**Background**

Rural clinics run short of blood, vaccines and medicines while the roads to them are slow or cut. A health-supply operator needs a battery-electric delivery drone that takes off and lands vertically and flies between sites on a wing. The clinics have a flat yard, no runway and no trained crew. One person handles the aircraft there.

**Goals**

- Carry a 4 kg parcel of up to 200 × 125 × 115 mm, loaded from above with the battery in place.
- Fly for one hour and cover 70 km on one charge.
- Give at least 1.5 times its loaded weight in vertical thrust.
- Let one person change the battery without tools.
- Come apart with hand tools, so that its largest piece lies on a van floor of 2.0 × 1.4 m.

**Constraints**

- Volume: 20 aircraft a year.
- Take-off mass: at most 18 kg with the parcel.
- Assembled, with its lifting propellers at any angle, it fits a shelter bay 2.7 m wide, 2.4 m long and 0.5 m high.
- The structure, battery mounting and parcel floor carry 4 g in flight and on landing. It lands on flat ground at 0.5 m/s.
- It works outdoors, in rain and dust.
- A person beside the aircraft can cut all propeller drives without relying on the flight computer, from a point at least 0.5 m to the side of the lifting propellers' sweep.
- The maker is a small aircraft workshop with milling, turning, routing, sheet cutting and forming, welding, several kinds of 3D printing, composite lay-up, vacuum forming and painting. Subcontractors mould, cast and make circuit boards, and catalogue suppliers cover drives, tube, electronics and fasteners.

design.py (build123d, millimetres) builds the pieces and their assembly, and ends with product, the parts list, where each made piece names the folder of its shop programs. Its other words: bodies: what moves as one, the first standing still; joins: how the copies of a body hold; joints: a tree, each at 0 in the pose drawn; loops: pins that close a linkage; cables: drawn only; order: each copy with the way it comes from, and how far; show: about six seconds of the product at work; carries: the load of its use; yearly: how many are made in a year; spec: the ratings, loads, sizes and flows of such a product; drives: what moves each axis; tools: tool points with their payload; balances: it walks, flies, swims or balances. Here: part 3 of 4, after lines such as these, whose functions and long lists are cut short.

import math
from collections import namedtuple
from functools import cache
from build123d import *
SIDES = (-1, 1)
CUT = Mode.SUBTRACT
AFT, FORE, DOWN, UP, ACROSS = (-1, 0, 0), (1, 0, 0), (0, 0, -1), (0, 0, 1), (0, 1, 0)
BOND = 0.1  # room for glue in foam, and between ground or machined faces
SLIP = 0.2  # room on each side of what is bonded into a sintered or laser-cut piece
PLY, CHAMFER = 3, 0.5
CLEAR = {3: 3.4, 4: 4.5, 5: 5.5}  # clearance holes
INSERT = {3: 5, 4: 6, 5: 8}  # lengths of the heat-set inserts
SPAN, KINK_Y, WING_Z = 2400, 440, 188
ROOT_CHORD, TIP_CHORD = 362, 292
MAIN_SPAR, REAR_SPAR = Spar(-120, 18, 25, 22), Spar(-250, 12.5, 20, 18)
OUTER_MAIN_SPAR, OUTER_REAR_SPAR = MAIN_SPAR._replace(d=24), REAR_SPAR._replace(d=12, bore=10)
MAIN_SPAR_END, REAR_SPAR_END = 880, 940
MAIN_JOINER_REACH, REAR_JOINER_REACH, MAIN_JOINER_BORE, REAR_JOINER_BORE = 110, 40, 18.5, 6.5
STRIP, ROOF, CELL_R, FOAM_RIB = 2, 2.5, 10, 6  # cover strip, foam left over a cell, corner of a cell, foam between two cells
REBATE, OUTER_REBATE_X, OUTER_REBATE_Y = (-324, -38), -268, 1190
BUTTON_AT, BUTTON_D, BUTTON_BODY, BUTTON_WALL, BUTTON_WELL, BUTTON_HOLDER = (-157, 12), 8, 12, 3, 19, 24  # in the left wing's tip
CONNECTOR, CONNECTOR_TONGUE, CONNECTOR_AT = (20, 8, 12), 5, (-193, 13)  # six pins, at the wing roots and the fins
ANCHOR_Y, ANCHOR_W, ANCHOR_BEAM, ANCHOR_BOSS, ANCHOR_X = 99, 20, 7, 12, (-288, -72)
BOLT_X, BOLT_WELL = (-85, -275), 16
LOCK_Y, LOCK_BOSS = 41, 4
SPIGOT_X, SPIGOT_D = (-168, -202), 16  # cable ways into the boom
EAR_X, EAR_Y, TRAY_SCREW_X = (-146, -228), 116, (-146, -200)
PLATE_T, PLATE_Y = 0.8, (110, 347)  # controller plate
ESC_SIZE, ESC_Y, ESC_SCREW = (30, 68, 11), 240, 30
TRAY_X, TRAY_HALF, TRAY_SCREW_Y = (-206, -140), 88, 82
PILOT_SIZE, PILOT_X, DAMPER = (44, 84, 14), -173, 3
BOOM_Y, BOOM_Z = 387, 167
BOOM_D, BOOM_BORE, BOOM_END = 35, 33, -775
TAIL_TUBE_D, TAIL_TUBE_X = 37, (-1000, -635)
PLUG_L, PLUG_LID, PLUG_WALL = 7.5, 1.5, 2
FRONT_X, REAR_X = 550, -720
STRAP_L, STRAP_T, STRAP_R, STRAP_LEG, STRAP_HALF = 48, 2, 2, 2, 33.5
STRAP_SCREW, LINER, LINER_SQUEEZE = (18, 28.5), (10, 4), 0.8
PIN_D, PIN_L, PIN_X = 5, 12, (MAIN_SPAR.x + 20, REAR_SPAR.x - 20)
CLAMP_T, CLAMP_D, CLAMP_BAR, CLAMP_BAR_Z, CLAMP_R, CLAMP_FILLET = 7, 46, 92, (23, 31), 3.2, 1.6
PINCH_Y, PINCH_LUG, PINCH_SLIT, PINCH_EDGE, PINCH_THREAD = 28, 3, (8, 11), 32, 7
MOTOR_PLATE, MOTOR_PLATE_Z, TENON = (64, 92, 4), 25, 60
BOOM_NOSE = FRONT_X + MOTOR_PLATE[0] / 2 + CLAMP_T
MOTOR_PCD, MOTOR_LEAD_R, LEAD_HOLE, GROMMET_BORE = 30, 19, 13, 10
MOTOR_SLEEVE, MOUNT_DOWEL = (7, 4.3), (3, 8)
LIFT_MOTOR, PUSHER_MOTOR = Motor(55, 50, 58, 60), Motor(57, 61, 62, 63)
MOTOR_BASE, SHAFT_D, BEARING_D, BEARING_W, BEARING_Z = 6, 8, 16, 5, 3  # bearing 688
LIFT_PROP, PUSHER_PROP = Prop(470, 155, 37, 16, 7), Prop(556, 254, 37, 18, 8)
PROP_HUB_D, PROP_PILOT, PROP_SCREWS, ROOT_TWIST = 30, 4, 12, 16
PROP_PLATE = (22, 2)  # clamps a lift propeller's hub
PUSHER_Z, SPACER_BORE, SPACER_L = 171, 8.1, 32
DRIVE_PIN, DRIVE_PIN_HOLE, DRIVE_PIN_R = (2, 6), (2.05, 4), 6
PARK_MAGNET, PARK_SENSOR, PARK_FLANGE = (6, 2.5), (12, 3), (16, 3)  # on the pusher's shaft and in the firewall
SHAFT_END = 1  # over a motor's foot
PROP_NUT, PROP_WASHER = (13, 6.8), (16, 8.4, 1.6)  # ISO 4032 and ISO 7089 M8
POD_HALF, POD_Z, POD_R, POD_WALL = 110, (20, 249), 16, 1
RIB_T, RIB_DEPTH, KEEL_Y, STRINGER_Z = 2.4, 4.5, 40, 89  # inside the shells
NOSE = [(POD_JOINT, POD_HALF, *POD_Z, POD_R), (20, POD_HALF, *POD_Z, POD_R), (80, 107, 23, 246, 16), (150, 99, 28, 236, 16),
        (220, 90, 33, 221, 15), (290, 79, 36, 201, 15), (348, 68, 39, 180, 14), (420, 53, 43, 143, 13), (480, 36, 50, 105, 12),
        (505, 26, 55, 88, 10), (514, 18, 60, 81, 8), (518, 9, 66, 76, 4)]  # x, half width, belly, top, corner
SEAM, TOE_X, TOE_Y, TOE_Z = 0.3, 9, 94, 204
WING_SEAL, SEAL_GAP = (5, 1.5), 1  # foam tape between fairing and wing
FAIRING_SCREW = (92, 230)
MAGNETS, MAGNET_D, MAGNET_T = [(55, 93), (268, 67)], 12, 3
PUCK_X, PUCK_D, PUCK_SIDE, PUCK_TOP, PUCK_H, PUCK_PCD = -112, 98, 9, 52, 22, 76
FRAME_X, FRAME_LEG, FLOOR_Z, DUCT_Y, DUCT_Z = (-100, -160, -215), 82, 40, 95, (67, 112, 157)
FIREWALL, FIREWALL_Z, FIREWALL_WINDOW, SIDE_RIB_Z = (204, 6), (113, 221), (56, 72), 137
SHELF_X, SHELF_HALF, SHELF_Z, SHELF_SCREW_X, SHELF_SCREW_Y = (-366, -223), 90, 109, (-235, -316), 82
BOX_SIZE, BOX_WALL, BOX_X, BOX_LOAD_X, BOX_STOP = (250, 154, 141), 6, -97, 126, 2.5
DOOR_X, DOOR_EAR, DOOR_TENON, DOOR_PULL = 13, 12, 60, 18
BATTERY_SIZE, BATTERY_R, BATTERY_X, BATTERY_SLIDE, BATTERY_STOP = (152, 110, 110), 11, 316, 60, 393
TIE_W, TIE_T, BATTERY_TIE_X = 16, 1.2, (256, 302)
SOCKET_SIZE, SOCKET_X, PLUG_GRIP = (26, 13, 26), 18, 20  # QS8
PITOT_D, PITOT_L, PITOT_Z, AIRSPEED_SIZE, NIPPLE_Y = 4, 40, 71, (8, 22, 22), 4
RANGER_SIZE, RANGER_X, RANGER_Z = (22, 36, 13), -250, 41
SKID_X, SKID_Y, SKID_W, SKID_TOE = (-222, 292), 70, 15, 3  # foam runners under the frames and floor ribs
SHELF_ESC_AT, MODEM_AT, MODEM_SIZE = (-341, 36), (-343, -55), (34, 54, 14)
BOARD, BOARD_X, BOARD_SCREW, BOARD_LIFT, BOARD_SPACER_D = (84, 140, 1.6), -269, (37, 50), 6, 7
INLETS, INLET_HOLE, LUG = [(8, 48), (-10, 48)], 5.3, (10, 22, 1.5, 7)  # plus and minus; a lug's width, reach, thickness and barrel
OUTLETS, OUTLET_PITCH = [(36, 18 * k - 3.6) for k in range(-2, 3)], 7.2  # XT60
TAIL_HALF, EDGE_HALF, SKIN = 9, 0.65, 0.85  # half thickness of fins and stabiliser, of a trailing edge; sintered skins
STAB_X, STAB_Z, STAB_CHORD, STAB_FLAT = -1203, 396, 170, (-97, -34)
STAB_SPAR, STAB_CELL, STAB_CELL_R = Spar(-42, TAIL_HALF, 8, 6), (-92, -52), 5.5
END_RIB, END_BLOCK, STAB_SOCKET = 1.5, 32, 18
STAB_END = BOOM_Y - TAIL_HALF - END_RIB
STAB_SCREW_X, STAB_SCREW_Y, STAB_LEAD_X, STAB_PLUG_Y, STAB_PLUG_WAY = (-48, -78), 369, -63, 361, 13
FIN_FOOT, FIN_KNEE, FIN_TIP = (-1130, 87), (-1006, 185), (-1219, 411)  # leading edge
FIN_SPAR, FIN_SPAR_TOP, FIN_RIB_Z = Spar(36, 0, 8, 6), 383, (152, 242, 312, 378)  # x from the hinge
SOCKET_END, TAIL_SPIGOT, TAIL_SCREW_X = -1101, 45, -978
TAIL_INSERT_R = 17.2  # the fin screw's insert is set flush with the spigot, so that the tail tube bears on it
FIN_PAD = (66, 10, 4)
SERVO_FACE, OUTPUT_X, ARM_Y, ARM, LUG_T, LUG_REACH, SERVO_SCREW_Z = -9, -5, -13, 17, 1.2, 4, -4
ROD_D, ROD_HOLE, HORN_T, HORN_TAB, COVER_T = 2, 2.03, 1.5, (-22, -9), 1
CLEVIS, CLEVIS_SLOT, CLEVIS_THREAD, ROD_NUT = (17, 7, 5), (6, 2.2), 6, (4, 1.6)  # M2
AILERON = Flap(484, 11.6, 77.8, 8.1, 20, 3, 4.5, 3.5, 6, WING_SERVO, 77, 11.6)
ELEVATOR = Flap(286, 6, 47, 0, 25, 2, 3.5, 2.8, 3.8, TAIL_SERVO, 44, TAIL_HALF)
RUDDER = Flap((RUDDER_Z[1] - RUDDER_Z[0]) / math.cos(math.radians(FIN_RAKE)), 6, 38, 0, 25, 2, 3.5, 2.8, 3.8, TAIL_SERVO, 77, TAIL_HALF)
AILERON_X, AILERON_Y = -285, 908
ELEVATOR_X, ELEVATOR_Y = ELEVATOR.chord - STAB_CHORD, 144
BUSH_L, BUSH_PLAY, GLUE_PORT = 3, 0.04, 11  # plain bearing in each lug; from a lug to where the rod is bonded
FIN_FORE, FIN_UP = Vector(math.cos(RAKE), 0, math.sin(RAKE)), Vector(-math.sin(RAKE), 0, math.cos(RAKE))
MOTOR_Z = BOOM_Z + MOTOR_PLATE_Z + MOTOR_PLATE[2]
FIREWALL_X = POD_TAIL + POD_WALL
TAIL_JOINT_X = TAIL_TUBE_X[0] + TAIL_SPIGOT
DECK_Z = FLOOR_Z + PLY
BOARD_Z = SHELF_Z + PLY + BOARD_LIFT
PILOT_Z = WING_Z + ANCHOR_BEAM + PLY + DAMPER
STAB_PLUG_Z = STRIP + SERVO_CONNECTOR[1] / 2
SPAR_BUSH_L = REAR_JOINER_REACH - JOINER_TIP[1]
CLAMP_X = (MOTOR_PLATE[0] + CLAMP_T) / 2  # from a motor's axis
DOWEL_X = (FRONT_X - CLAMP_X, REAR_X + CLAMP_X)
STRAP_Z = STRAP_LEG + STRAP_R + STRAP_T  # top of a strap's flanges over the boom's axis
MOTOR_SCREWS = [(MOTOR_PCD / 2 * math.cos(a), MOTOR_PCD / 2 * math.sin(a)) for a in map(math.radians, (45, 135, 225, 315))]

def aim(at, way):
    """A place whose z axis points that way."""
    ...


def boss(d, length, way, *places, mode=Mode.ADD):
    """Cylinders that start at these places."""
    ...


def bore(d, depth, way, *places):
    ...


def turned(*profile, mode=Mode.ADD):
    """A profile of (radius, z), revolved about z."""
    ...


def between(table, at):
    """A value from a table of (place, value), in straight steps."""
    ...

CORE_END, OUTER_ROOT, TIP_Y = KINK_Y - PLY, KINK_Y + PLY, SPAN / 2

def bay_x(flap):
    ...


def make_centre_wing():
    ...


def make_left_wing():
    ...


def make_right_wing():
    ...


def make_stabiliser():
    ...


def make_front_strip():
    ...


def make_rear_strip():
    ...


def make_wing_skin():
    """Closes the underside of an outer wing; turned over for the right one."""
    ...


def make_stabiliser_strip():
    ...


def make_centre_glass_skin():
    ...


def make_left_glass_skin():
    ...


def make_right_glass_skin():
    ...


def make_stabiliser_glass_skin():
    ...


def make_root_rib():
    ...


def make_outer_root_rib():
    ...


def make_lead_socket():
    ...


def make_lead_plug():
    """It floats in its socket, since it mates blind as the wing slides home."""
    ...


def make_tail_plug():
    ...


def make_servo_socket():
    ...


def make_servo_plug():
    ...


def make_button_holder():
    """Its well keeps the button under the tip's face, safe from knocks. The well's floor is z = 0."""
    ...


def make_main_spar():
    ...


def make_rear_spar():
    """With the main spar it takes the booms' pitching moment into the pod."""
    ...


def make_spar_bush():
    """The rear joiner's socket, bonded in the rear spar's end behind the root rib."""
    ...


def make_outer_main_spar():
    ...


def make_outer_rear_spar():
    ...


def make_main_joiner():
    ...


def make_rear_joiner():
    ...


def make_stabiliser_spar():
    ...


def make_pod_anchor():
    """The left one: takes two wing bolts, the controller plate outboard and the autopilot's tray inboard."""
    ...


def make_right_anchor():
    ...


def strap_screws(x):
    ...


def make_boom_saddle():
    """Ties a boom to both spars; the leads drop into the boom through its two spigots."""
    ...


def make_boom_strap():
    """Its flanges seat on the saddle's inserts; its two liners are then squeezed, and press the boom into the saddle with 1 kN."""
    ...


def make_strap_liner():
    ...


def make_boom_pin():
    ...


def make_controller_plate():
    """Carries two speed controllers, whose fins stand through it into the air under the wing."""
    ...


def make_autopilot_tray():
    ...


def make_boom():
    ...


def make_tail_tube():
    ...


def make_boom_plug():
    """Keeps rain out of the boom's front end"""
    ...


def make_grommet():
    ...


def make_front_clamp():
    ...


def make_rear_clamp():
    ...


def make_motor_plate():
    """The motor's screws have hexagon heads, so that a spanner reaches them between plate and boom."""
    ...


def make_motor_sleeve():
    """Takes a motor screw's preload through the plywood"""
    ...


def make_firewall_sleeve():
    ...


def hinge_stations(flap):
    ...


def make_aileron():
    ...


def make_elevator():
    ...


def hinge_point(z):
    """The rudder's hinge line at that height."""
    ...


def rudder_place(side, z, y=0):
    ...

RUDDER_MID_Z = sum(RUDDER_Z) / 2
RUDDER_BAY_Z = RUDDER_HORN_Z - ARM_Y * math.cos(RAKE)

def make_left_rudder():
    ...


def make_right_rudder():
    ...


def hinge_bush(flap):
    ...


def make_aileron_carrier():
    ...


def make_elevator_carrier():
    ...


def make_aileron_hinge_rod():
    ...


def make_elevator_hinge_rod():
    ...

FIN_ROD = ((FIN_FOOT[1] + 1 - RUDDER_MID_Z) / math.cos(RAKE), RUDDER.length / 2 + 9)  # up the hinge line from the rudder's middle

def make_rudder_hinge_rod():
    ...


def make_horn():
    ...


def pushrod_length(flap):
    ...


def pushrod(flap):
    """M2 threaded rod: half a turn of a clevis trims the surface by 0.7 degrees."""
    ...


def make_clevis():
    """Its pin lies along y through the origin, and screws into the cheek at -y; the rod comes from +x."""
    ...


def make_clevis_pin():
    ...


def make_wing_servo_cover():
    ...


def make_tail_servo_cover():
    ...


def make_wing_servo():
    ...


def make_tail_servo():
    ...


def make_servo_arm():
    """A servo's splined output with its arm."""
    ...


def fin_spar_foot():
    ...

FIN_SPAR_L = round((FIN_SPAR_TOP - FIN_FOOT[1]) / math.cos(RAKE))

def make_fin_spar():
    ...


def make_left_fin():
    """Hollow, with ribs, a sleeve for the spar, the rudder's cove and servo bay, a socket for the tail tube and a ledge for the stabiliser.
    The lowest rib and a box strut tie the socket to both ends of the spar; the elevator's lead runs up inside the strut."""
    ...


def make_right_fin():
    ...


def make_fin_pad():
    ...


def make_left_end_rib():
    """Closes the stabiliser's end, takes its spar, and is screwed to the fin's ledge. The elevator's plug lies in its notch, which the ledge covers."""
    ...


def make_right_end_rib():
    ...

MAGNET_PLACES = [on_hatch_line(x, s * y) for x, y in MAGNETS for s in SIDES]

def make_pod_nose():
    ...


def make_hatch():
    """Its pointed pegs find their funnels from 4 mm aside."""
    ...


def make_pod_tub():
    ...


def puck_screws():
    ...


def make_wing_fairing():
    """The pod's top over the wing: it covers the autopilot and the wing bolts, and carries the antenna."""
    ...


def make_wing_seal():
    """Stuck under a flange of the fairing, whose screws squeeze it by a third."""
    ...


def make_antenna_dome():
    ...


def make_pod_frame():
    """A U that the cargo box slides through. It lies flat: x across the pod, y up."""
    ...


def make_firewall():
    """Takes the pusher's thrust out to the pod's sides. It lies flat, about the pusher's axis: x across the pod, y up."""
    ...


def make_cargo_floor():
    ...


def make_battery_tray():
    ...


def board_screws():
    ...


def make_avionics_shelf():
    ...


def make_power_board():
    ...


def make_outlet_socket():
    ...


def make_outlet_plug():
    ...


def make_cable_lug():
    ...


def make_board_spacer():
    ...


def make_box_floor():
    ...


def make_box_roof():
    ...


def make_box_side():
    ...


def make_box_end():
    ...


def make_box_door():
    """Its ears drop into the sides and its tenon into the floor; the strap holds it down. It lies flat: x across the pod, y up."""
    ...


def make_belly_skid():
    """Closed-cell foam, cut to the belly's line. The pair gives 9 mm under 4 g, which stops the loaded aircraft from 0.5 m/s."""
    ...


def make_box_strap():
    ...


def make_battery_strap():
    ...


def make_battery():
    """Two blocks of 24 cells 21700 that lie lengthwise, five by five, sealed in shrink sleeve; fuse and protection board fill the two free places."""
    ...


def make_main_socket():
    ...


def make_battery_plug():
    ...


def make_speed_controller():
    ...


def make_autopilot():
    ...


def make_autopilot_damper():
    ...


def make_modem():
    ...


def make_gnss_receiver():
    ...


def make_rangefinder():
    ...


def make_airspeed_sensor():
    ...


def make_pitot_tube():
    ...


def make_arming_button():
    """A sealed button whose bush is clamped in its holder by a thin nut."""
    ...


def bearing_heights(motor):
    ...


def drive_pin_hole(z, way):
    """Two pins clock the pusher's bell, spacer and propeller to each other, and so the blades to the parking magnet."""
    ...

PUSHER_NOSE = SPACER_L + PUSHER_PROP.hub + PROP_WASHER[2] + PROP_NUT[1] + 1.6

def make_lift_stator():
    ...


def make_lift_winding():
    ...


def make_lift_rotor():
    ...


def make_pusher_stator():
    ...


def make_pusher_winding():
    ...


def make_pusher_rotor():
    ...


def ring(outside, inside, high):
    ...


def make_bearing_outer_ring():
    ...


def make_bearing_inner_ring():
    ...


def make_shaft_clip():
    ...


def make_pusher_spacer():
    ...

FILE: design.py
def make_propeller_plate():
    with BuildPart() as part:
        add(ring(PROP_PLATE[0], PROP_PILOT + SLIP, PROP_PLATE[1]))
        bore(CLEAR[3], PROP_PLATE[1], UP, *[(0, s * PROP_SCREWS / 2, 0) for s in SIDES])
    return part.part


def make_parking_magnet():
    with BuildPart() as part:
        boss(*PARK_MAGNET, DOWN, (0, 0, 0))
    return part.part


def make_parking_sensor():
    """Reads the pusher's angle from the magnet, across a gap of 1.5."""
    with BuildPart() as part:
        boss(*PARK_SENSOR, UP, (0, 0, 0))
        boss(*PARK_FLANGE, DOWN, (0, 0, 0))
    return part.part


def blade_section(prop, radius, hand):
    """A lens, tilted to the pitch at that radius; it flattens into the hub."""
    share = radius / (prop.d / 2)
    twist = min(math.atan(prop.pitch / (2 * math.pi * radius)), math.radians(ROOT_TWIST) * min(radius / 50, 1))
    half = between([(0, prop.root), (1, prop.tip)], share) / 2
    thick = between([(0, prop.hub - 1.5), (0.25, 4), (1, 1.4)], share) / 2
    plane = Plane(origin=(0, radius, prop.hub / 2), x_dir=(-hand * math.cos(twist), 0, math.sin(twist)), z_dir=(0, hand, 0))
    chord = half / math.cos(twist)
    faces = [[(-chord, 0), (-0.4 * chord, 0.75 * s * thick), (0.3 * chord, s * thick), (0.8 * chord, 0.65 * s * thick), (chord, 0)] for s in SIDES]
    return Wire([Edge.make_spline([plane.from_local_coords(p) for p in face], parameters=[0, 0.3, 0.62, 0.86, 1]) for face in faces])


def propeller(prop, hand):
    """Two blades along y. Hand 1 drives the air down when it turns about +z."""
    radii = [1 + (prop.d / 2 - 1) * k / 9 for k in range(10)]
    blade = Solid.make_loft([blade_section(prop, r, hand) for r in radii])
    with BuildPart() as part:
        boss(PROP_HUB_D, prop.hub, UP, (0, 0, 0))
        with PolarLocations(0, 2):
            add(blade)
        if prop is LIFT_PROP:
            bore(PROP_PILOT + 0.05, prop.hub, UP, (0, 0, 0))
            bore(3.1, prop.hub, UP, *[(0, s * PROP_SCREWS / 2, 0) for s in SIDES])
        else:
            bore(SHAFT_D + 0.05, prop.hub, UP, (0, 0, 0))
            drive_pin_hole(prop.hub, DOWN)
    return part.part


def make_ccw_propeller():
    return propeller(LIFT_PROP, 1)


def make_cw_propeller():
    return propeller(LIFT_PROP, -1)


def make_pusher_propeller():
    """It is fitted top forward, and so blows aft."""
    return propeller(PUSHER_PROP, -1)


# ---------------------------------------------------------------- standard parts

HEADS = {"ISO4762": {3: (5.5, 3), 4: (7, 4), 5: (8.5, 5)}, "ISO7380": {3: (5.7, 1.65), 4: (7.6, 2.2), 5: (9.5, 2.75)},
         "ISO4017": {4: (7, 2.8)}, "TAPPING": {2.2: (4.2, 1.8), 2.9: (5.5, 2.4)}}


@cache
def make_screw(kind, d, length):
    (head, high), r = HEADS[kind][d], d / 2
    tip = [(0, -length), (r - 0.12 * d, -length), (r, 0.12 * d - length)]
    with BuildPart() as part:
        if kind == "ISO4762":
            turned(*tip, (r, 0), (head / 2, 0), (head / 2, high - 0.3), (head / 2 - 0.3, high), (0, high))
        elif kind == "ISO4017":
            turned(*tip, (r, 0), (0, 0))
        else:
            turned(*tip, (r, 0), (head / 2, 0), (head / 2, 0.3 * high), (0.4 * head, 0.7 * high), (0.25 * head, high), (0, high))
        with BuildSketch(Plane.XY.offset(high)):
            RegularPolygon({"ISO4017": head / 2, "ISO4762": 0.4 * d}.get(kind, 0.31 * d), 6, major_radius=False)
        if kind == "ISO4017":
            extrude(amount=-high)
        else:
            extrude(amount=-0.55 * high, mode=CUT)
    return part.part


@cache
def make_insert(size):
    with BuildPart() as part:
        boss(size + 1, INSERT[size], DOWN, (0, 0, 0))
        bore(size, INSERT[size], DOWN, (0, 0, 0))
    return part.part


def make_nut(d, flats, high, collar=0):
    with BuildPart() as part:
        with BuildSketch():
            RegularPolygon(flats / 2, 6, major_radius=False)
        extrude(amount=high)
        if collar:
            boss(flats - 0.4, collar, UP, (0, 0, high))
        bore(d, high + collar, UP, (0, 0, 0))
    return part.part


def make_dowel(d, length):
    with BuildPart() as part:
        boss(d, length, UP, (0, 0, 0))
        chamfer(part.edges().filter_by(GeomType.CIRCLE), d / 10)
    return part.part


def make_magnet():
    with BuildPart() as part:
        boss(MAGNET_D, MAGNET_T, UP, (0, 0, 0))
    return part.part


# ---------------------------------------------------------------- where the copies stand

WING, STAB = Pos(0, 0, WING_Z), Pos(STAB_X, 0, STAB_Z)
HANDS = ("right", "left")
BOOMS = [Pos(0, s * BOOM_Y, BOOM_Z) for s in SIDES]
SADDLES = [Pos(0, s * BOOM_Y, WING_Z) for s in SIDES]
FINS = [Pos(0, s * BOOM_Y, 0) for s in SIDES]
OUTBOARD = [Rot(180, 0, 0), Rot(0, 0, 0)]  # turns a flat piece over for the right side
SPAR_AT = lambda spar, frame=WING: frame * Pos(spar.x, 0, spar.z)
ON_EDGE = lambda x, z=0: Location(Plane(origin=(x, 0, z), x_dir=ACROSS, z_dir=FORE))  # stands a flat piece across the aircraft

# Lift rotors: front right, front left, rear right, rear left. A motor's leads face the wing.
MOUNTS = [(x, s * BOOM_Y) for x in (FRONT_X, REAR_X) for s in SIDES]
ROTORS = [f"{end} {hand} rotor" for end in ("front", "rear") for hand in HANDS]
SPIN = (1, -1, -1, 1)
MOTORS = [Pos(x, y, MOTOR_Z) * Rot(0, 0, 180 * (x > 0)) for x, y in MOUNTS]
CLAMPS = [Pos(0, y, 0) * ON_EDGE(x + s * CLAMP_X, BOOM_Z) for x, y in MOUNTS for s in SIDES]
PROPS = [motor * Pos(0, 0, LIFT_MOTOR.seat) for motor in MOTORS]
PUSHER = Location(Plane(origin=(FIREWALL_X, 0, PUSHER_Z), x_dir=(0, -1, 0), z_dir=AFT))
PUSHER_BELL = PUSHER * Rot(0, 0, 90)
SPACER, PUSHER_HUB = (PUSHER_BELL * Pos(0, 0, PUSHER_MOTOR.seat + z) for z in (0, SPACER_L + PUSHER_PROP.hub))
BUTTON = WING * aim((BUTTON_AT[0], OUTER_REBATE_Y + BUTTON_WALL, BUTTON_AT[1]), ACROSS)
BEARINGS = [place * Pos(0, 0, z) for place, motor in [*((m, LIFT_MOTOR) for m in MOTORS), (PUSHER, PUSHER_MOTOR)] for z in bearing_heights(motor)]
WING_ESCS = [Pos(x, s * ESC_Y, WING_Z + PLATE_T) for s in SIDES for x in SPIGOT_X]
SHELF_ESC = Pos(*SHELF_ESC_AT, SHELF_Z + PLY)

# A control: its name, its kind of surface, the hinge line beside its servo's bay, and the side (in y) on which the servo's case lies
Control = namedtuple("Control", "name flap at hand")

CONTROLS = [*[Control(f"{hand} aileron", AILERON, WING * Pos(AILERON_X, s * AILERON_Y, AILERON.depth), -s) for s, hand in zip(SIDES, HANDS)],
            *[Control(f"{hand} elevator", ELEVATOR, STAB * Pos(ELEVATOR_X, s * ELEVATOR_Y, TAIL_HALF), s) for s, hand in zip(SIDES, HANDS)],
            *[Control(f"{hand} rudder", RUDDER, rudder_place(s, RUDDER_BAY_Z, s * BOOM_Y), -s) for s, hand in zip(SIDES, HANDS)]]
BAYS = [c.at * Pos(bay_x(c.flap), 0, 0) for c in CONTROLS]
SERVOS = [bay * Rot(180 * (c.hand < 0), 0, 0) for c, bay in zip(CONTROLS, BAYS)]
COVERS = [bay * Rot(0, 0, 180 * (c.hand < 0)) for c, bay in zip(CONTROLS, BAYS)]
HORNS = [c.at * Pos(0, c.hand * ARM_Y, 0) for c in CONTROLS]
ARMS = [horn * Pos(c.flap.reach, 0, 0) * Rot(0, 0, 180 * (c.hand < 0)) for c, horn in zip(CONTROLS, HORNS)]
RODS = [horn * Pos(0, 0, -ARM) * Rot(180 * (c.hand < 0), 0, 0) for c, horn in zip(CONTROLS, HORNS)]
CLEVISES = [rod * end for c, rod in zip(CONTROLS, RODS) for end in (Location(), Pos(c.flap.reach, 0, 0) * Rot(0, 180, 0))]
ROD_ENDS = [rod * aim((CLEVIS[0] - CLEVIS_THREAD, 0, 0), AFT) for rod in RODS]
RUDDERS = [rudder_place(s, RUDDER_MID_Z, s * BOOM_Y) for s in SIDES]
BUSHES = [hinge * aim((0, y - BUSH_L / 2, 0), ACROSS) for c, hinge in zip(CONTROLS, [c.at for c in CONTROLS[:4]] + RUDDERS) for y in hinge_stations(c.flap)]
UP_THE_FIN = Location(Plane(origin=(0, 0, 0), x_dir=FIN_FORE, z_dir=(0, -1, 0)))
CONNECTORS = [*[WING * Location(Plane(origin=(CONNECTOR_AT[0], s * KINK_Y, CONNECTOR_AT[1]), x_dir=FORE, z_dir=(0, s, 0))) for s in SIDES],
              *[boom * Location(Plane(origin=(TAIL_JOINT_X, 0, 0), x_dir=ACROSS, z_dir=AFT)) for boom in BOOMS]]
STAB_PLUGS = [STAB * Location(Plane(origin=(STAB_LEAD_X, s * STAB_PLUG_Y, STAB_PLUG_Z), x_dir=FORE, z_dir=(0, s, 0))) for s in SIDES]
BOX = Pos(BOX_X, 0, DECK_Z + BOX_SIZE[2] / 2)

# Screws and inserts: z points out of the work
BOLTS = [aim((x, s * ANCHOR_Y, WING_Z), UP) for s in SIDES for x in BOLT_X]
STRAP_HOLES = [aim((x, s * BOOM_Y + y, BOOM_Z + STRAP_Z), DOWN) for s in SIDES for spar in (MAIN_SPAR, REAR_SPAR) for x, y in strap_screws(spar.x)]
LOCKS = [aim((MAIN_SPAR.x, s * (BOOM_Y + LOCK_Y), WING_Z - LOCK_BOSS), DOWN) for s in SIDES]
PLATE_HOLES = [aim((x, s * y, WING_Z + PLATE_T), DOWN) for s in SIDES for y in (EAR_Y, PLATE_Y[1] - 5) for x in EAR_X]
TRAY_HOLES = [aim((x, s * TRAY_SCREW_Y, WING_Z + ANCHOR_BEAM), UP) for s in SIDES for x in TRAY_SCREW_X]
SHELF_HOLES = [aim((x, s * SHELF_SCREW_Y, SHELF_Z), UP) for s in SIDES for x in SHELF_SCREW_X]
TOE_HOLES = [aim((TOE_X, s * TOE_Y, TOE_Z), UP) for s in SIDES]
FAIRING_HOLES = [aim((-ROOT_CHORD, s * FAIRING_SCREW[0], FAIRING_SCREW[1]), AFT) for s in SIDES]
TAIL_HOLES = [aim((TAIL_SCREW_X, s * BOOM_Y, BOOM_Z - TAIL_INSERT_R), DOWN) for s in SIDES]
STAB_HOLES = [aim((STAB_X + x, s * STAB_SCREW_Y, STAB_Z), DOWN) for s in SIDES for x in STAB_SCREW_X]
MOTOR_HOLES = [*[m * aim((x, y, -MOTOR_PLATE[2]), DOWN) for m in MOTORS for x, y in MOTOR_SCREWS],
               *[PUSHER * aim((x, y, -FIREWALL[1]), DOWN) for x, y in MOTOR_SCREWS]]
SOCKETS = [Pos(BOARD_X + x, y + OUTLET_PITCH / 2, BOARD_Z + BOARD[2]) for x, y in OUTLETS]
LUGS = [Pos(BOARD_X + x, y, BOARD_Z + BOARD[2]) for x, y in INLETS]
BOARD_HOLES = [Pos(BOARD_X + x, y, SHELF_Z + PLY) for x, y in board_screws()]


def out(places, by):
    return [place * Pos(0, 0, by) for place in places]


if __name__ == "__main__":
    screw = make_screw
    strap, plate, tail_servo, tail_cover = make_boom_strap(), make_motor_plate(), make_tail_servo(), make_tail_servo_cover()
    stator, winding, rotor, ccw, cw = make_lift_stator(), make_lift_winding(), make_lift_rotor(), make_ccw_propeller(), make_cw_propeller()

    def at(places, piece):
        return [place * piece for place in places]

    assembly = Compound(children=[
        Location() * make_pod_tub(),  # Pod tub-1
        Location() * make_pod_nose(),  # Pod nose-1
        Location() * make_hatch(),  # Hatch-1
        Location() * make_wing_fairing(),  # Wing fairing-1
        *at([WING * Pos(0, s * (POD_HALF - WING_SEAL[0] / 2), 0) for s in SIDES], make_wing_seal()),  # Wing seal
        Pos(PUCK_X, 0, POD_Z[1]) * make_antenna_dome(),  # Antenna dome-1
        Pos(PUCK_X, 0, POD_Z[1]) * make_gnss_receiver(),  # GNSS receiver-1
        *at([ON_EDGE(x) for x in FRAME_X], make_pod_frame()),  # Pod frame
        ON_EDGE(FIREWALL_X, PUSHER_Z) * make_firewall(),  # Firewall-1
        Pos(0, 0, FLOOR_Z) * make_cargo_floor(),  # Cargo floor-1
        Pos(0, 0, FLOOR_Z) * make_battery_tray(),  # Battery tray-1
        Pos(0, 0, SHELF_Z) * make_avionics_shelf(),  # Avionics shelf-1
        *at([Pos(0, s * SKID_Y, 0) * Rot(0, 0, -s * SKID_TOE) for s in SIDES], make_belly_skid()),  # Belly skid
        *at(out(MAGNET_PLACES, SEAM / 2 - MAGNET_T) + out(MAGNET_PLACES, SEAM / 2), make_magnet()),  # Hatch magnet
        BOX * Pos(0, 0, (BOX_WALL - BOX_SIZE[2]) / 2) * make_box_floor(),  # Cargo box floor-1
        BOX * Pos(0, 0, (BOX_SIZE[2] - BOX_WALL) / 2) * make_box_roof(),  # Cargo box roof-1
        *at([BOX * Pos(0, s * (BOX_SIZE[1] - BOX_WALL) / 2, 0) * Rot(90, 0, 0) for s in SIDES], make_box_side()),  # Cargo box side
        BOX * ON_EDGE((BOX_WALL - BOX_SIZE[0]) / 2) * make_box_end(),  # Cargo box end-1
        BOX * ON_EDGE(DOOR_X - BOX_X) * make_box_door(),  # Cargo box door-1
        Pos(DOOR_X, 0, DECK_Z) * make_box_strap(),  # Cargo strap-1
        Pos(BATTERY_X, 0, DECK_Z) * make_battery(),  # Battery-1
        *at([Pos(x, 0, DECK_Z) for x in BATTERY_TIE_X], make_battery_strap()),  # Battery strap
        Pos(SOCKET_X + 2, DUCT_Y, DUCT_Z[1]) * make_main_socket(),  # Main socket-1
        Pos(SOCKET_X + 2 + SOCKET_SIZE[0], DUCT_Y, DUCT_Z[1]) * make_battery_plug(),  # Battery plug-1
        Pos(BOARD_X, 0, BOARD_Z) * make_power_board(),  # Power board-1
        *at(BOARD_HOLES, make_board_spacer()),  # Board spacer
        *at(SOCKETS, make_outlet_socket()),  # Outlet socket
        *at(SOCKETS, make_outlet_plug()),  # Outlet plug
        *at(LUGS, make_cable_lug()),  # Cable lug
        *at([*WING_ESCS, SHELF_ESC], make_speed_controller()),  # Speed controller
        Pos(*MODEM_AT, SHELF_Z + PLY) * make_modem(),  # Telemetry modem-1
        Pos(RANGER_X, 0, RANGER_Z) * make_rangefinder(),  # Rangefinder-1
        Pos(BATTERY_STOP + RIB_T + AIRSPEED_SIZE[0] / 2, 0, PITOT_Z - AIRSPEED_SIZE[2] + 6) * make_airspeed_sensor(),  # Airspeed sensor-1
        Pos(NOSE[-1][0], 0, PITOT_Z) * make_pitot_tube(),  # Pitot tube-1
        BUTTON * make_button_holder(),  # Button holder-1
        BUTTON * make_arming_button(),  # Arming button-1
        BUTTON * make_nut(BUTTON_D, 10, 2),  # Button nut-1
        WING * make_centre_wing(),  # Centre wing-1
        WING * make_right_wing(),  # Right wing-1
        WING * make_left_wing(),  # Left wing-1
        WING * make_front_strip(),  # Front cover strip-1
        WING * make_rear_strip(),  # Rear cover strip-1
        *at([WING * Pos(0, 0, STRIP) * OUTBOARD[0], WING], make_wing_skin()),  # Wing skin
        WING * make_centre_glass_skin(),  # Centre glass skin-1
        WING * make_right_glass_skin(),  # Right glass skin-1
        WING * make_left_glass_skin(),  # Left glass skin-1
        *at([WING * Pos(0, s * (KINK_Y - PLY / 2), 0) for s in SIDES], make_root_rib()),  # Root rib
        *at([WING * Pos(0, s * (KINK_Y + PLY / 2), 0) for s in SIDES], make_outer_root_rib()),  # Outer root rib
        SPAR_AT(MAIN_SPAR) * make_main_spar(),  # Main spar-1
        SPAR_AT(REAR_SPAR) * make_rear_spar(),  # Rear spar-1
        *at([SPAR_AT(REAR_SPAR) * aim((0, s * (KINK_Y - SPAR_BUSH_L), 0), (0, s, 0)) for s in SIDES], make_spar_bush()),  # Spar bush
        *at([SPAR_AT(MAIN_SPAR) * Rot(0, 0, a) for a in (180, 0)], make_outer_main_spar()),  # Outer main spar
        *at([SPAR_AT(REAR_SPAR) * Rot(0, 0, a) for a in (180, 0)], make_outer_rear_spar()),  # Outer rear spar
        *at([SPAR_AT(MAIN_SPAR) * Rot(0, 0, a) for a in (180, 0)], make_main_joiner()),  # Main joiner
        *at([SPAR_AT(REAR_SPAR) * Rot(0, 0, a) for a in (180, 0)], make_rear_joiner()),  # Rear joiner
        WING * Pos(0, -ANCHOR_Y, 0) * make_right_anchor(),  # Right pod anchor-1
        WING * Pos(0, ANCHOR_Y, 0) * make_pod_anchor(),  # Left pod anchor-1
        *at(SADDLES, make_boom_saddle()),  # Boom saddle
        *at([place * Pos(x, 0, -1 - PIN_L / 2) for place in SADDLES for x in PIN_X], make_boom_pin()),  # Boom pin
        *at([WING * Pos(0, 0, PLATE_T) * OUTBOARD[0], WING], make_controller_plate()),  # Controller plate
        WING * Pos(0, 0, ANCHOR_BEAM) * make_autopilot_tray(),  # Autopilot tray-1
        *at([Pos(PILOT_X + a * 14, b * 34, PILOT_Z - DAMPER) for a in SIDES for b in SIDES], make_autopilot_damper()),  # Autopilot damper
        Pos(PILOT_X, 0, PILOT_Z) * make_autopilot(),  # Autopilot-1
        *at(BOOMS, make_boom()),  # Boom
        *at(BOOMS, make_tail_tube()),  # Tail tube
        *at(CONNECTORS[:2], make_lead_socket()),  # Lead socket
        *at(CONNECTORS[:2], make_lead_plug()),  # Lead plug
        *at(CONNECTORS[2:], make_lead_socket()),  # Tail socket
        *at(CONNECTORS[2:], make_tail_plug()),  # Tail plug
        *at(STAB_PLUGS, make_servo_socket()),  # Servo socket
        *at(STAB_PLUGS, make_servo_plug()),  # Servo plug
        *at([boom * aim((BOOM_NOSE + PLUG_LID, 0, 0), AFT) for boom in BOOMS], make_boom_plug()),  # Boom plug
        *at([boom * Pos(spar.x, 0, 0) for boom in BOOMS for spar in (MAIN_SPAR, REAR_SPAR)], strap),  # Boom strap
        *at([boom * Pos(spar.x + s * STRAP_SCREW[0], 0, 0) for boom in BOOMS for spar in (MAIN_SPAR, REAR_SPAR) for s in SIDES], make_strap_liner()),  # Strap liner
        *at([m * Pos(MOTOR_LEAD_R, 0, BOOM_Z - MOTOR_Z + d / 2) for m, d in zip(MOTORS, (BOOM_D, BOOM_D, TAIL_TUBE_D, TAIL_TUBE_D))], make_grommet()),  # Grommet
        *at(CLAMPS[:4], make_front_clamp()),  # Front motor clamp
        *at(CLAMPS[4:], make_rear_clamp()),  # Rear motor clamp
        *at([boom * Pos(x, 0, -CLAMP_D / 2) for x in DOWEL_X for boom in BOOMS], make_dowel(*MOUNT_DOWEL)),  # Mount dowel
        *at(out(MOTORS[:2], -MOTOR_PLATE[2]), plate),  # Front motor plate
        *at(out(MOTORS[2:], -MOTOR_PLATE[2]), plate),  # Rear motor plate
        *at(out(MOTOR_HOLES[:16], -MOTOR_PLATE[2]), make_motor_sleeve()),  # Motor sleeve
        *at(out(MOTOR_HOLES[16:], -FIREWALL[1]), make_firewall_sleeve()),  # Firewall sleeve
        *at(MOTORS, stator),  # Lift motor stator
        *at(MOTORS, winding),  # Lift motor winding
        *at(MOTORS, rotor),  # Lift motor rotor
        PUSHER * make_pusher_stator(),  # Pusher motor stator-1
        PUSHER * make_pusher_winding(),  # Pusher motor winding-1
        PUSHER_BELL * make_pusher_rotor(),  # Pusher motor rotor-1
        PUSHER * Pos(0, 0, SHAFT_END) * make_parking_magnet(),  # Parking magnet-1
        PUSHER * Pos(0, 0, -FIREWALL[1]) * make_parking_sensor(),  # Parking sensor-1
        *at(BEARINGS[:8], make_bearing_outer_ring()),  # Lift bearing outer ring
        *at(BEARINGS[:8], make_bearing_inner_ring()),  # Lift bearing inner ring
        *at(out(MOTORS, BEARING_Z - 0.95), make_shaft_clip()),  # Lift shaft clip
        *at(BEARINGS[8:], make_bearing_outer_ring()),  # Pusher bearing outer ring
        *at(BEARINGS[8:], make_bearing_inner_ring()),  # Pusher bearing inner ring
        PUSHER * Pos(0, 0, BEARING_Z - 0.95) * make_shaft_clip(),  # Pusher shaft clip-1
        *at([place for place, spin in zip(PROPS, SPIN) if spin > 0], ccw),  # CCW propeller
        *at([place for place, spin in zip(PROPS, SPIN) if spin < 0], cw),  # CW propeller
        *at(out(PROPS, LIFT_PROP.hub), make_propeller_plate()),  # Propeller plate
        SPACER * make_pusher_spacer(),  # Pusher spacer-1
        *at([SPACER * Pos(0, DRIVE_PIN_R, z - DRIVE_PIN[1] / 2) for z in (0, SPACER_L)], make_dowel(*DRIVE_PIN)),  # Drive pin
        PUSHER_HUB * Rot(0, 180, 0) * make_pusher_propeller(),  # Pusher propeller-1
        PUSHER_HUB * ring(*PROP_WASHER),  # Propeller washer-1
        PUSHER_HUB * Pos(0, 0, PROP_WASHER[2]) * make_nut(SHAFT_D, *PROP_NUT),  # Propeller nut, thread lock-1
        FINS[0] * make_right_fin(),  # Right fin-1
        FINS[1] * make_left_fin(),  # Left fin-1
        *at([fin * Pos(fin_spar_foot()) * UP_THE_FIN for fin in FINS], make_fin_spar()),  # Fin spar
        *at([fin * Pos(FIN_FOOT[0] - FIN_PAD[0] / 2 - 1, 0, FIN_FOOT[1] - FIN_PAD[2]) for fin in FINS], make_fin_pad()),  # Fin pad
        STAB * make_stabiliser(),  # Stabiliser-1
        STAB * make_stabiliser_strip(),  # Stabiliser strip-1
        STAB * make_stabiliser_glass_skin(),  # Stabiliser glass skin-1
        SPAR_AT(STAB_SPAR, STAB) * make_stabiliser_spar(),  # Stabiliser spar-1
        STAB * make_right_end_rib(),  # Right end rib-1
        STAB * make_left_end_rib(),  # Left end rib-1
        *at([c.at for c in CONTROLS[:2]], make_aileron()),  # Aileron
        *at([c.at for c in CONTROLS[:2]], make_aileron_carrier()),  # Aileron carrier
        *at([c.at for c in CONTROLS[:2]], make_aileron_hinge_rod()),  # Aileron hinge rod
        *at([c.at for c in CONTROLS[2:4]], make_elevator()),  # Elevator
        *at([c.at for c in CONTROLS[2:4]], make_elevator_carrier()),  # Elevator carrier
        *at([c.at for c in CONTROLS[2:4]], make_elevator_hinge_rod()),  # Elevator hinge rod
        RUDDERS[0] * make_right_rudder(),  # Right rudder-1
        RUDDERS[1] * make_left_rudder(),  # Left rudder-1
        *at([fin * Pos(hinge_point(RUDDER_MID_Z)) * UP_THE_FIN for fin in FINS], make_rudder_hinge_rod()),  # Rudder hinge rod
        *at(BUSHES[:6], hinge_bush(AILERON)),  # Aileron hinge bush
        *at(BUSHES[6:], hinge_bush(ELEVATOR)),  # Tail hinge bush
        *at(SERVOS[:2], make_wing_servo()),  # Wing servo
        *at(SERVOS[2:], tail_servo),  # Tail servo
        *at(ARMS[:2], make_servo_arm()),  # Wing servo arm
        *at(ARMS[2:], make_servo_arm()),  # Tail servo arm
        *at(COVERS[:2], make_wing_servo_cover()),  # Wing servo cover
        *at(COVERS[2:], tail_cover),  # Tail servo cover
        *at(HORNS, make_horn()),  # Control horn
        *at(ROD_ENDS[:2] + ROD_ENDS[4:], pushrod(AILERON)),  # Long pushrod
        *at(ROD_ENDS[2:4], pushrod(ELEVATOR)),  # Short pushrod
        *at(CLEVISES, make_clevis()),  # Clevis
        *at(CLEVISES, make_clevis_pin()),  # Clevis pin, thread lock
        *at([clevis * aim((CLEVIS[0], 0, 0), FORE) for clevis in CLEVISES], make_nut(ROD_D, *ROD_NUT)),  # Clevis lock nut
        *at([bay * aim((s * (c.flap.servo.long / 2 + LUG_REACH), 0, SERVO_SCREW_Z), DOWN) for c, bay in zip(CONTROLS, BAYS) for s in SIDES], screw("TAPPING", 2.2, 9.5)),  # Servo screw
        *at(BOLTS, make_insert(5)),  # Insert M5
        *at(STRAP_HOLES + LOCKS + TAIL_HOLES, make_insert(4)),  # Insert M4
        *at(PLATE_HOLES + TRAY_HOLES + SHELF_HOLES + TOE_HOLES + FAIRING_HOLES + STAB_HOLES, make_insert(3)),  # Insert M3
        *at(out(BOLTS, ANCHOR_BOSS), ring(10, 5.3, 1)),  # Wing bolt washer
        *at(out(BOLTS, ANCHOR_BOSS + 1), screw("ISO4762", 5, 20)),  # Wing bolt, thread lock
        *at(out(STRAP_HOLES, STRAP_T), screw("ISO4762", 4, 8)),  # Strap screw, thread lock
        *at(LOCKS, screw("ISO4762", 4, 16)),  # Wing lock screw, thread lock
        *at(out(TAIL_HOLES, TAIL_TUBE_D / 2 - TAIL_INSERT_R), screw("ISO7380", 4, 8)),  # Fin screw, thread lock
        *at(MOTOR_HOLES, ring(9, 4.3, 0.8)),  # Motor washer
        *at(out(MOTOR_HOLES[:16], 0.8), screw("ISO4017", 4, 10)),  # Lift motor screw, thread lock
        *at(out(MOTOR_HOLES[16:], 0.8), screw("ISO4762", 4, 12)),  # Pusher motor screw, thread lock
        *at([clamp * aim((PINCH_Y, PINCH_LUG, 0), (0, -1, 0)) for clamp in CLAMPS], screw("ISO4762", 3, 14)),  # Pinch screw, thread lock
        *at([prop * Pos(0, s * PROP_SCREWS / 2, LIFT_PROP.hub + PROP_PLATE[1]) for prop in PROPS for s in SIDES], screw("ISO7380", 3, 16)),  # Propeller screw, thread lock
        *at(out(PLATE_HOLES, PLATE_T) + [esc * aim((0, s * ESC_SCREW, -PLATE_T), DOWN) for esc in WING_ESCS for s in SIDES], screw("ISO7380", 3, 6)),  # Plate screw, thread lock
        *at(out(TRAY_HOLES + SHELF_HOLES + TOE_HOLES + STAB_HOLES, PLY) + [SHELF_ESC * aim((0, s * ESC_SCREW, -PLY), DOWN) for s in SIDES], screw("ISO7380", 3, 8)),  # Panel screw, thread lock
        *at(out(FAIRING_HOLES, 5 + SEAM), screw("ISO7380", 3, 10)),  # Fairing screw, thread lock
        *at([aim((PUCK_X + x, y, POD_Z[1] - 3), DOWN) for x, y in puck_screws()], screw("TAPPING", 2.9, 9.5)),  # Dome screw
        *at(out(BOARD_HOLES, BOARD_LIFT + BOARD[2]), screw("ISO7380", 3, 16)),  # Board screw
        *at([hole * aim((0, 0, -PLY), DOWN) for hole in BOARD_HOLES], make_nut(3, 5.5, 2.4, 1.6)),  # Board nut
        *at([lug * aim((0, 0, -BOARD[2]), DOWN) for lug in LUGS], screw("ISO7380", 5, 10)),  # Terminal screw
        *at(out(LUGS, LUG[2]), make_nut(5, 8, 4.7, 1.5)),  # Terminal nut
    ])


# ---------------------------------------------------------------- the product

def n(name, *numbers):
    return [f"{name}-{k}" for k in numbers]


def run(name, first, last):
    return n(name, *range(first, last + 1))


def spot(place, *point):
    return [round(v, 3) for v in (place * Pos(*point)).position]


def way(place, *direction):
    return [round(v, 5) for v in (place * Pos(*direction)).position - place.position]


def made(folder, material, finish):
    return {"folder": folder, "material": material, "finish": finish}


def bought(name, finish, grams, material, **more):
    return {"bought": name, "finish": finish, "grams": grams, "material": material, **more}


def tapped(d, pitch, start, end, male=False):
    return {"male": male, "d": d, "pitch": pitch, "from": list(start), "to": list(end)}


def carbon(d, inside, length, finish="#1c1c1e plastic", work=""):
    kind = f"tube {d:g} x {inside:g}" if inside else f"rod {d:g}"
    return bought(f"carbon fibre {kind}, {length:.0f} long{work}", finish, round(math.pi / 4 * (d * d - inside * inside) * length * 1.55e-3, 1), "carbon fibre")


WHITE, ORANGE, BLACK, NYLON, FOAM = "#f2f2f6 paint", "#f97a1c paint", "#1c1c1e plastic", "#e6e6e0 plastic", "#f2f2f6 plastic"
LIFT_UNIT = "brushless outrunner motor 4426, 240 KV, 12S, 1.8 kW and 41 A at peak, with two 688 ball bearings"
PUSHER_UNIT = "brushless outrunner motor 4637, 140 KV, 12S, 1.5 kW and 32 A at peak, with two 688 ball bearings"
WING_SERVO_UNIT = "digital wing servo 7.4 V, 0.8 N m, metal gears, potentiometer"
TAIL_SERVO_UNIT = "digital micro servo 7.4 V, 0.5 N m, metal gears, potentiometer"
MOTOR_THREADS = [tapped(4, 0.7, (x, y, 0), (x, y, MOTOR_BASE)) for x, y in MOTOR_SCREWS]
CLAMP_THREAD = [tapped(3, 0.5, (PINCH_Y, PINCH_SLIT[1], 0), (PINCH_Y, PINCH_SLIT[1] + PINCH_THREAD, 0))]
CLEVIS_CHEEK = (0, -CLEVIS_SLOT[1] / 2, 0), (0, -CLEVIS[1] / 2, 0)
folder = lambda name: name.lower().replace(" ", "_")

PIECES = {
    **{name: made(folder(name), "PA12", WHITE) for name in (
        "Pod tub", "Pod nose", "Wing fairing", "Right fin", "Left fin", "Aileron carrier", "Elevator carrier", "Wing servo cover", "Tail servo cover")},
    **{name: made(folder(name), "PA12", ORANGE) for name in ("Hatch", "Aileron", "Elevator", "Right rudder", "Left rudder")},
    **{name: made(folder(name), "PA12", NYLON) for name in ("Right pod anchor", "Left pod anchor", "Boom saddle", "Button holder")},
    **{name: made(folder(name), "PA12", "#242426 paint") for name in ("Antenna dome", "Right end rib", "Left end rib")},
    **{name: made(folder(name), "foam", FOAM) for name in (
        "Centre wing", "Stabiliser", "Front cover strip", "Rear cover strip", "Wing skin", "Stabiliser strip", "Belly skid")},
    **{name: made(folder(name), "foam", WHITE) for name in ("Right wing", "Left wing")},
    **{name: made(folder(name), "fabric", WHITE) for name in ("Centre glass skin", "Right glass skin", "Left glass skin", "Stabiliser glass skin")},
    **{name: made(folder(name), "foam", "#9fb4c4 plastic") for name in ("Cargo box floor", "Cargo box side", "Cargo box end", "Cargo box roof", "Cargo box door")},
    **{name: made(folder(name), "plywood", "plywood") for name in ("Pod frame", "Firewall", "Cargo floor", "Battery tray", "Avionics shelf", "Autopilot tray")},
    "Root rib": made("root_rib", "plywood", WHITE),
    "Outer root rib": made("outer_root_rib", "plywood", WHITE),
    "Front motor plate": made("motor_plate", "plywood", "#ecd2a0 paint"),
    "Rear motor plate": made("motor_plate", "plywood", WHITE),
    "Front motor clamp": {**made("front_motor_clamp", "aluminium 6061-T6", WHITE), "threads": CLAMP_THREAD},
    "Rear motor clamp": {**made("rear_motor_clamp", "aluminium 6061-T6", WHITE), "threads": CLAMP_THREAD},
    "Boom strap": made("boom_strap", "aluminium 5052-H32", "aluminium"),
    "Controller plate": made("controller_plate", "aluminium 5052-H32", "aluminium"),
    "Pusher spacer": made("pusher_spacer", "aluminium 6061-T6", "#d4888c paint"),
    "Propeller plate": made("propeller_plate", "aluminium 6061-T6", "#101010 paint"),
    "Motor sleeve": made("motor_sleeve", "aluminium 6061-T6", "aluminium"),
    "Firewall sleeve": made("firewall_sleeve", "aluminium 6061-T6", "aluminium"),
    "Spar bush": made("spar_bush", "PA6", NYLON),
    "Boom pin": made("boom_pin", "PA6", NYLON),
    "Boom plug": made("boom_plug", "PA6", BLACK),
    "Board spacer": made("board_spacer", "acetal (POM)", NYLON),
    "Control horn": made("control_horn", "aluminium 6061-T6", WHITE),
    "Fin pad": made("fin_pad", "rubber EPDM", "white rubber"),
    "Strap liner": made("strap_liner", "rubber EPDM", "black rubber"),
    "Power board": made("power_board", "FR4", "green plastic"),
    # The tubes are roll-wrapped, and their maker cuts, grinds and drills them.
    "Main spar": carbon(MAIN_SPAR.d, MAIN_SPAR.bore, 2 * KINK_Y, work=", drilled"),
    "Rear spar": carbon(REAR_SPAR.d, REAR_SPAR.bore, 2 * CORE_END),
    "Outer main spar": carbon(OUTER_MAIN_SPAR.d, OUTER_MAIN_SPAR.bore, MAIN_SPAR_END - KINK_Y),
    "Outer rear spar": carbon(OUTER_REAR_SPAR.d, OUTER_REAR_SPAR.bore, REAR_SPAR_END - KINK_Y),
    "Main joiner": carbon(OUTER_MAIN_SPAR.bore - BOND, MAIN_JOINER_BORE, 2 * MAIN_JOINER_REACH, work=", ground and drilled"),

    "Rear joiner": carbon(OUTER_REAR_SPAR.bore - BOND, REAR_JOINER_BORE, 2 * REAR_JOINER_REACH, work=", ground"),
    "Stabiliser spar": carbon(STAB_SPAR.d, STAB_SPAR.bore, 2 * (STAB_END - END_BLOCK + STAB_SOCKET)),
    "Fin spar": carbon(FIN_SPAR.d, FIN_SPAR.bore, FIN_SPAR_L),
    "Boom": carbon(BOOM_D, BOOM_BORE, BOOM_NOSE - BOOM_END, "#2c2c2a plastic", ", drilled"),
    "Tail tube": carbon(TAIL_TUBE_D, BOOM_D + BOND, TAIL_TUBE_X[1] - TAIL_TUBE_X[0], WHITE, ", drilled"),
    "Aileron hinge rod": carbon(AILERON.pin, 0, AILERON.length),
    "Elevator hinge rod": carbon(ELEVATOR.pin, 0, ELEVATOR.length),
    "Rudder hinge rod": carbon(RUDDER.pin, 0, FIN_ROD[1] - FIN_ROD[0]),
    "Aileron hinge bush": bought("polymer plain bearing 3 x 4.5 x 3", "#505054 plastic", 0.04, "PA6"),
    "Tail hinge bush": bought("polymer plain bearing 2 x 3.5 x 3", "#505054 plastic", 0.03, "PA6"),
    "Clevis": bought("aluminium clevis M2", "aluminium", 0.8, "aluminium", threads=[
        tapped(ROD_D, 0.4, (CLEVIS[0], 0, 0), (CLEVIS[0] - CLEVIS_THREAD - 3, 0, 0)), tapped(ROD_D, 0.4, *CLEVIS_CHEEK)]),
    "Clevis pin, thread lock": bought("screw-in clevis pin 2 x 7, M2", "stainless steel", 0.3, "stainless steel", threads=[tapped(ROD_D, 0.4, *CLEVIS_CHEEK, True)]),
    "Lift motor stator": bought(LIFT_UNIT, "#7472ac paint", 38, "aluminium", threads=MOTOR_THREADS),
    "Lift motor winding": bought(LIFT_UNIT, "copper", 118, "copper"),
    "Lift motor rotor": bought(LIFT_UNIT, "#7472ac paint", 96, "steel", threads=[
        tapped(3, 0.5, (0, s * PROP_SCREWS / 2, LIFT_MOTOR.seat), (0, s * PROP_SCREWS / 2, LIFT_MOTOR.seat - 8)) for s in SIDES]),
    "Lift bearing outer ring": bought(LIFT_UNIT, "steel", 2.6, "steel"),
    "Lift bearing inner ring": bought(LIFT_UNIT, "steel", 1.2, "steel"),
    "Lift shaft clip": bought(LIFT_UNIT, "blackened steel", 0.3, "steel"),
    "Pusher motor stator": bought(PUSHER_UNIT, "#d4888c paint", 42, "aluminium", threads=MOTOR_THREADS),
    "Pusher motor winding": bought(PUSHER_UNIT, "copper", 165, "copper"),
    "Pusher motor rotor": bought(PUSHER_UNIT, "#d4888c paint", 130, "steel", threads=[
        tapped(8, 1.25, (0, 0, PUSHER_MOTOR.seat + PUSHER_NOSE), (0, 0, PUSHER_MOTOR.seat + PUSHER_NOSE - 12), True)]),
    "Pusher bearing outer ring": bought(PUSHER_UNIT, "steel", 2.6, "steel"),
    "Pusher bearing inner ring": bought(PUSHER_UNIT, "steel", 1.2, "steel"),
    "Pusher shaft clip": bought(PUSHER_UNIT, "blackened steel", 0.3, "steel"),
    "Parking magnet": bought("diametric magnet 6 x 2.5", "nickel", 0.5, "steel"),
    "Parking sensor": bought("potted magnetic angle sensor 5 V", BLACK, 1.5, "ABS"),
    "CCW propeller": bought("carbon propeller 18.5 x 6.1 inch, counter-clockwise", "#101010 plastic", 34, "carbon fibre"),
    "CW propeller": bought("carbon propeller 18.5 x 6.1 inch, clockwise", "#101010 plastic", 34, "carbon fibre"),
    "Pusher propeller": bought("carbon pusher propeller 22 x 10 inch, drilled for a drive pin", "#101010 plastic", 48, "carbon fibre"),
    "Wing servo": bought(WING_SERVO_UNIT, "#8a1c24 paint", 22, "aluminium"),
    "Wing servo arm": bought(WING_SERVO_UNIT, NYLON, 1.5, "PA6"),
    "Tail servo": bought(TAIL_SERVO_UNIT, "#8a1c24 paint", 8, "aluminium"),
    "Tail servo arm": bought(TAIL_SERVO_UNIT, NYLON, 1, "PA6"),
    "Speed controller": bought("brushless speed controller 12S, 60 A, with heat sink, opto-isolated input, brake and propeller parking", "#30343a paint", 56, "aluminium", threads=[
        tapped(3, 0.5, (0, s * ESC_SCREW, 0), (0, s * ESC_SCREW, 6)) for s in SIDES]),
    "Battery": bought("lithium-ion battery 12S4P 21700, 43.2 V 18 Ah 778 Wh, 180 A and 240 A for 10 s, with a 150 A fuse, BMS protection and thermistor", "#2a5fa8 plastic", 3600, "cells"),
    "Main socket": bought("QS8 socket, 150 A", BLACK, 18, "PA6"),
    "Battery plug": bought("QS8-S anti-spark plug, 150 A", BLACK, 20, "PA6"),
    "Cable lug": bought("tinned copper ring lug M5 for 8 AWG", "nickel", 4, "copper"),
    "Outlet socket": bought("XT60 board socket", "#e8c020 plastic", 3.2, "PA6"),
    "Outlet plug": bought("XT60 plug", "#e8c020 plastic", 3.2, "PA6"),
    "Lead socket": bought("6-pin connector socket, 10 A", "#2c8a4a plastic", 2, "PA6"),
    "Lead plug": bought("6-pin connector plug, 10 A", "#2c8a4a plastic", 2, "PA6"),
    "Tail socket": bought("6-pin latching connector socket, 5 A", BLACK, 2, "PA6"),
    "Tail plug": bought("6-pin latching connector plug, 5 A", BLACK, 2, "PA6"),
    "Servo socket": bought("3-pin latching connector socket, 3 A", BLACK, 0.5, "PA6"),
    "Servo plug": bought("3-pin latching connector plug, 3 A", BLACK, 0.5, "PA6"),
    "Wing seal": bought("self-adhesive closed-cell EPDM foam tape 5 x 1.5", "white rubber", 0.4, "foam"),
    "Battery strap": {**bought("hook-and-loop strap 16 x 550", "black fabric", 8, "fabric"), "flexible": True},
    "Cargo strap": {**bought("hook-and-loop strap 16 x 700", "black fabric", 10, "fabric"), "flexible": True},
    "Autopilot": bought("flight controller board in its case, 5 V 3 W, with IMU, barometer and 14 PWM outputs", "#d8641c plastic", 73, "ABS"),
    "Autopilot damper": bought("self-adhesive gel pad 14 x 14 x 3", "#506070 rubber", 0.5, "silicone"),
    "GNSS receiver": bought("GNSS receiver with patch antenna and compass, 5 V", "#c8b48c plastic", 32, "ABS"),
    "Telemetry modem": bought("900 MHz and LTE modem 5 V 4 W with antennas", BLACK, 55, "ABS"),
    "Rangefinder": bought("laser rangefinder 5 V, 8 m", BLACK, 8, "ABS"),
    "Airspeed sensor": bought("differential pressure airspeed sensor 5 V", BLACK, 4, "ABS"),
    "Pitot tube": bought("stainless capillary tube 4 x 2.5, 40 long", "stainless steel", 2.4, "stainless steel"),
    "Grommet": bought("rubber grommet 13 x 10", "black rubber", 0.4, "rubber"),
    "Arming button": bought("sealed latching push button, changeover, 24 V 1 A, M8 x 0.75 bush", "#c0281e plastic", 3, "PA6", threads=[
        tapped(BUTTON_D, 0.75, (0, 0, 4), (0, 0, -BUTTON_WALL), True)]),
    "Button nut": bought("panel nut M8 x 0.75", "nickel", 0.6, "brass", threads=[tapped(BUTTON_D, 0.75, (0, 0, 0), (0, 0, 2))]),
    "Hatch magnet": {"bought": "MAGNET 12x3"},
    # Thread lock is a nylon patch on the screws that are undone in the field, and liquid on the rest.
    **{f"Insert M{d}": {"bought": f"INSERT M{d}x{length}"} for d, length in INSERT.items()},
    "Wing bolt washer": {"bought": "ISO7089 M5"},
    "Motor washer": {"bought": "ISO7089 M4"},
    "Board nut": {"bought": "ISO10511 M3"},
    "Terminal screw": {"bought": "ISO7380 M5x10", "finish": "brass"},
    "Terminal nut": {"bought": "ISO7040 M5"},
    "Mount dowel": {"bought": "ISO2338 3x8"},
    "Drive pin": {"bought": "ISO2338 2x6"},
    "Propeller washer": {"bought": "ISO7089 M8", "finish": "blackened steel"},
    "Propeller nut, thread lock": {"bought": "ISO4032 M8", "finish": "blackened steel"},
    "Propeller screw, thread lock": {"bought": "ISO7380 M3x16", "finish": "blackened steel"},
    **{name: {"bought": size, "finish": "stainless steel"} for name, size in {
        "Wing bolt, thread lock": "ISO4762 M5x20", "Strap screw, thread lock": "ISO4762 M4x8", "Wing lock screw, thread lock": "ISO4762 M4x16", "Fin screw, thread lock": "ISO7380 M4x8",
        "Lift motor screw, thread lock": "ISO4017 M4x10", "Pusher motor screw, thread lock": "ISO4762 M4x12", "Pinch screw, thread lock": "ISO4762 M3x14",
        "Plate screw, thread lock": "ISO7380 M3x6", "Panel screw, thread lock": "ISO7380 M3x8", "Fairing screw, thread lock": "ISO7380 M3x10", "Board screw": "ISO7380 M3x16",
        "Servo screw": "TAPPING 2.2x9.5", "Dome screw": "TAPPING 2.9x9.5", "Clevis lock nut": "ISO4032 M2",
        "Long pushrod": f"ROD M2x{pushrod_length(AILERON)}", "Short pushrod": f"ROD M2x{pushrod_length(ELEVATOR)}"}.items()},
}

# Copies by control and by rotor
SURFACES = [*n("Aileron", 1, 2), *n("Elevator", 1, 2), "Right rudder-1", "Left rudder-1"]
HOSTS = [*n("Aileron carrier", 1, 2), *n("Elevator carrier", 1, 2), "Right fin-1", "Left fin-1"]
HINGE_RODS = [*n("Aileron hinge rod", 1, 2), *n("Elevator hinge rod", 1, 2), *n("Rudder hinge rod", 1, 2)]
CASES, OUTPUTS, LIDS = ([*run(f"Wing servo{part}", 1, 2), *run(f"Tail servo{part}", 1, 4)] for part in ("", " arm", " cover"))
PUSHRODS = [*n("Long pushrod", 1, 2), *n("Short pushrod", 1, 2), *n("Long pushrod", 3, 4)]
PROPELLERS = ["CCW propeller-1", "CW propeller-1", "CW propeller-2", "CCW propeller-2"]
MOTOR_PLATES = [*n("Front motor plate", 1, 2), *n("Rear motor plate", 1, 2)]
MOTOR_CLAMPS = [n(f"{end} motor clamp", k, k + 1) for end in ("Front", "Rear") for k in (1, 3)]
TUBES = [*n("Boom", 1, 2), *n("Tail tube", 1, 2)]
ANCHORS, WINGS, GLASS_SKINS, FIN_COPIES, END_RIBS = ([f"Right {name}-1", f"Left {name}-1"] for name in ("pod anchor", "wing", "glass skin", "fin", "end rib"))
HINGE_BUSHES = [run(f"{kind} hinge bush", 3 * k + 1, 3 * k + 3) for kind, count in (("Aileron", 2), ("Tail", 4)) for k in range(count)]


def two(name, k):
    """The k-th pair of copies, counted from 0."""
    return n(name, 2 * k + 1, 2 * k + 2)


def four(name, k):
    return run(name, 4 * k + 1, 4 * k + 4)


def spinning(kind, k):
    return [f"{kind} motor rotor-{k + 1}", f"{kind} shaft clip-{k + 1}", *two(f"{kind} bearing inner ring", k)]


def motor_unit(kind, k):
    return [f"{kind} motor stator-{k + 1}", f"{kind} motor winding-{k + 1}", *two(f"{kind} bearing outer ring", k), *spinning(kind, k)]


BODIES = {"airframe": [],
          **{name: [*spinning("Lift", k), PROPELLERS[k], f"Propeller plate-{k + 1}", *two("Propeller screw, thread lock", k)] for k, name in enumerate(ROTORS)},
          "pusher": [*spinning("Pusher", 0), "Parking magnet-1", "Pusher spacer-1", *two("Drive pin", 0), "Pusher propeller-1", "Propeller washer-1", "Propeller nut, thread lock-1"]}
JOINTS = [*[{"name": name, "type": "hinge", "on": "airframe", "moves": name, "at": spot(place, 0, 0, 0), "axis": [0, 0, spin]}
            for name, place, spin in zip(ROTORS, MOTORS, SPIN)],
          {"name": "pusher", "type": "hinge", "on": "airframe", "moves": "pusher", "at": spot(PUSHER, 0, 0, 0), "axis": list(AFT)}]
DRIVES = [*[{"joint": name, "by": [f"Lift motor stator-{k + 1}", f"Lift motor rotor-{k + 1}"], "rated": 1.1, "peak": 1.6, "speed": 50400} for k, name in enumerate(ROTORS)],
          {"joint": "pusher", "by": ["Pusher motor stator-1", "Pusher motor rotor-1"], "rated": 1.2, "peak": 2.1, "speed": 34200}]
LOOPS = []
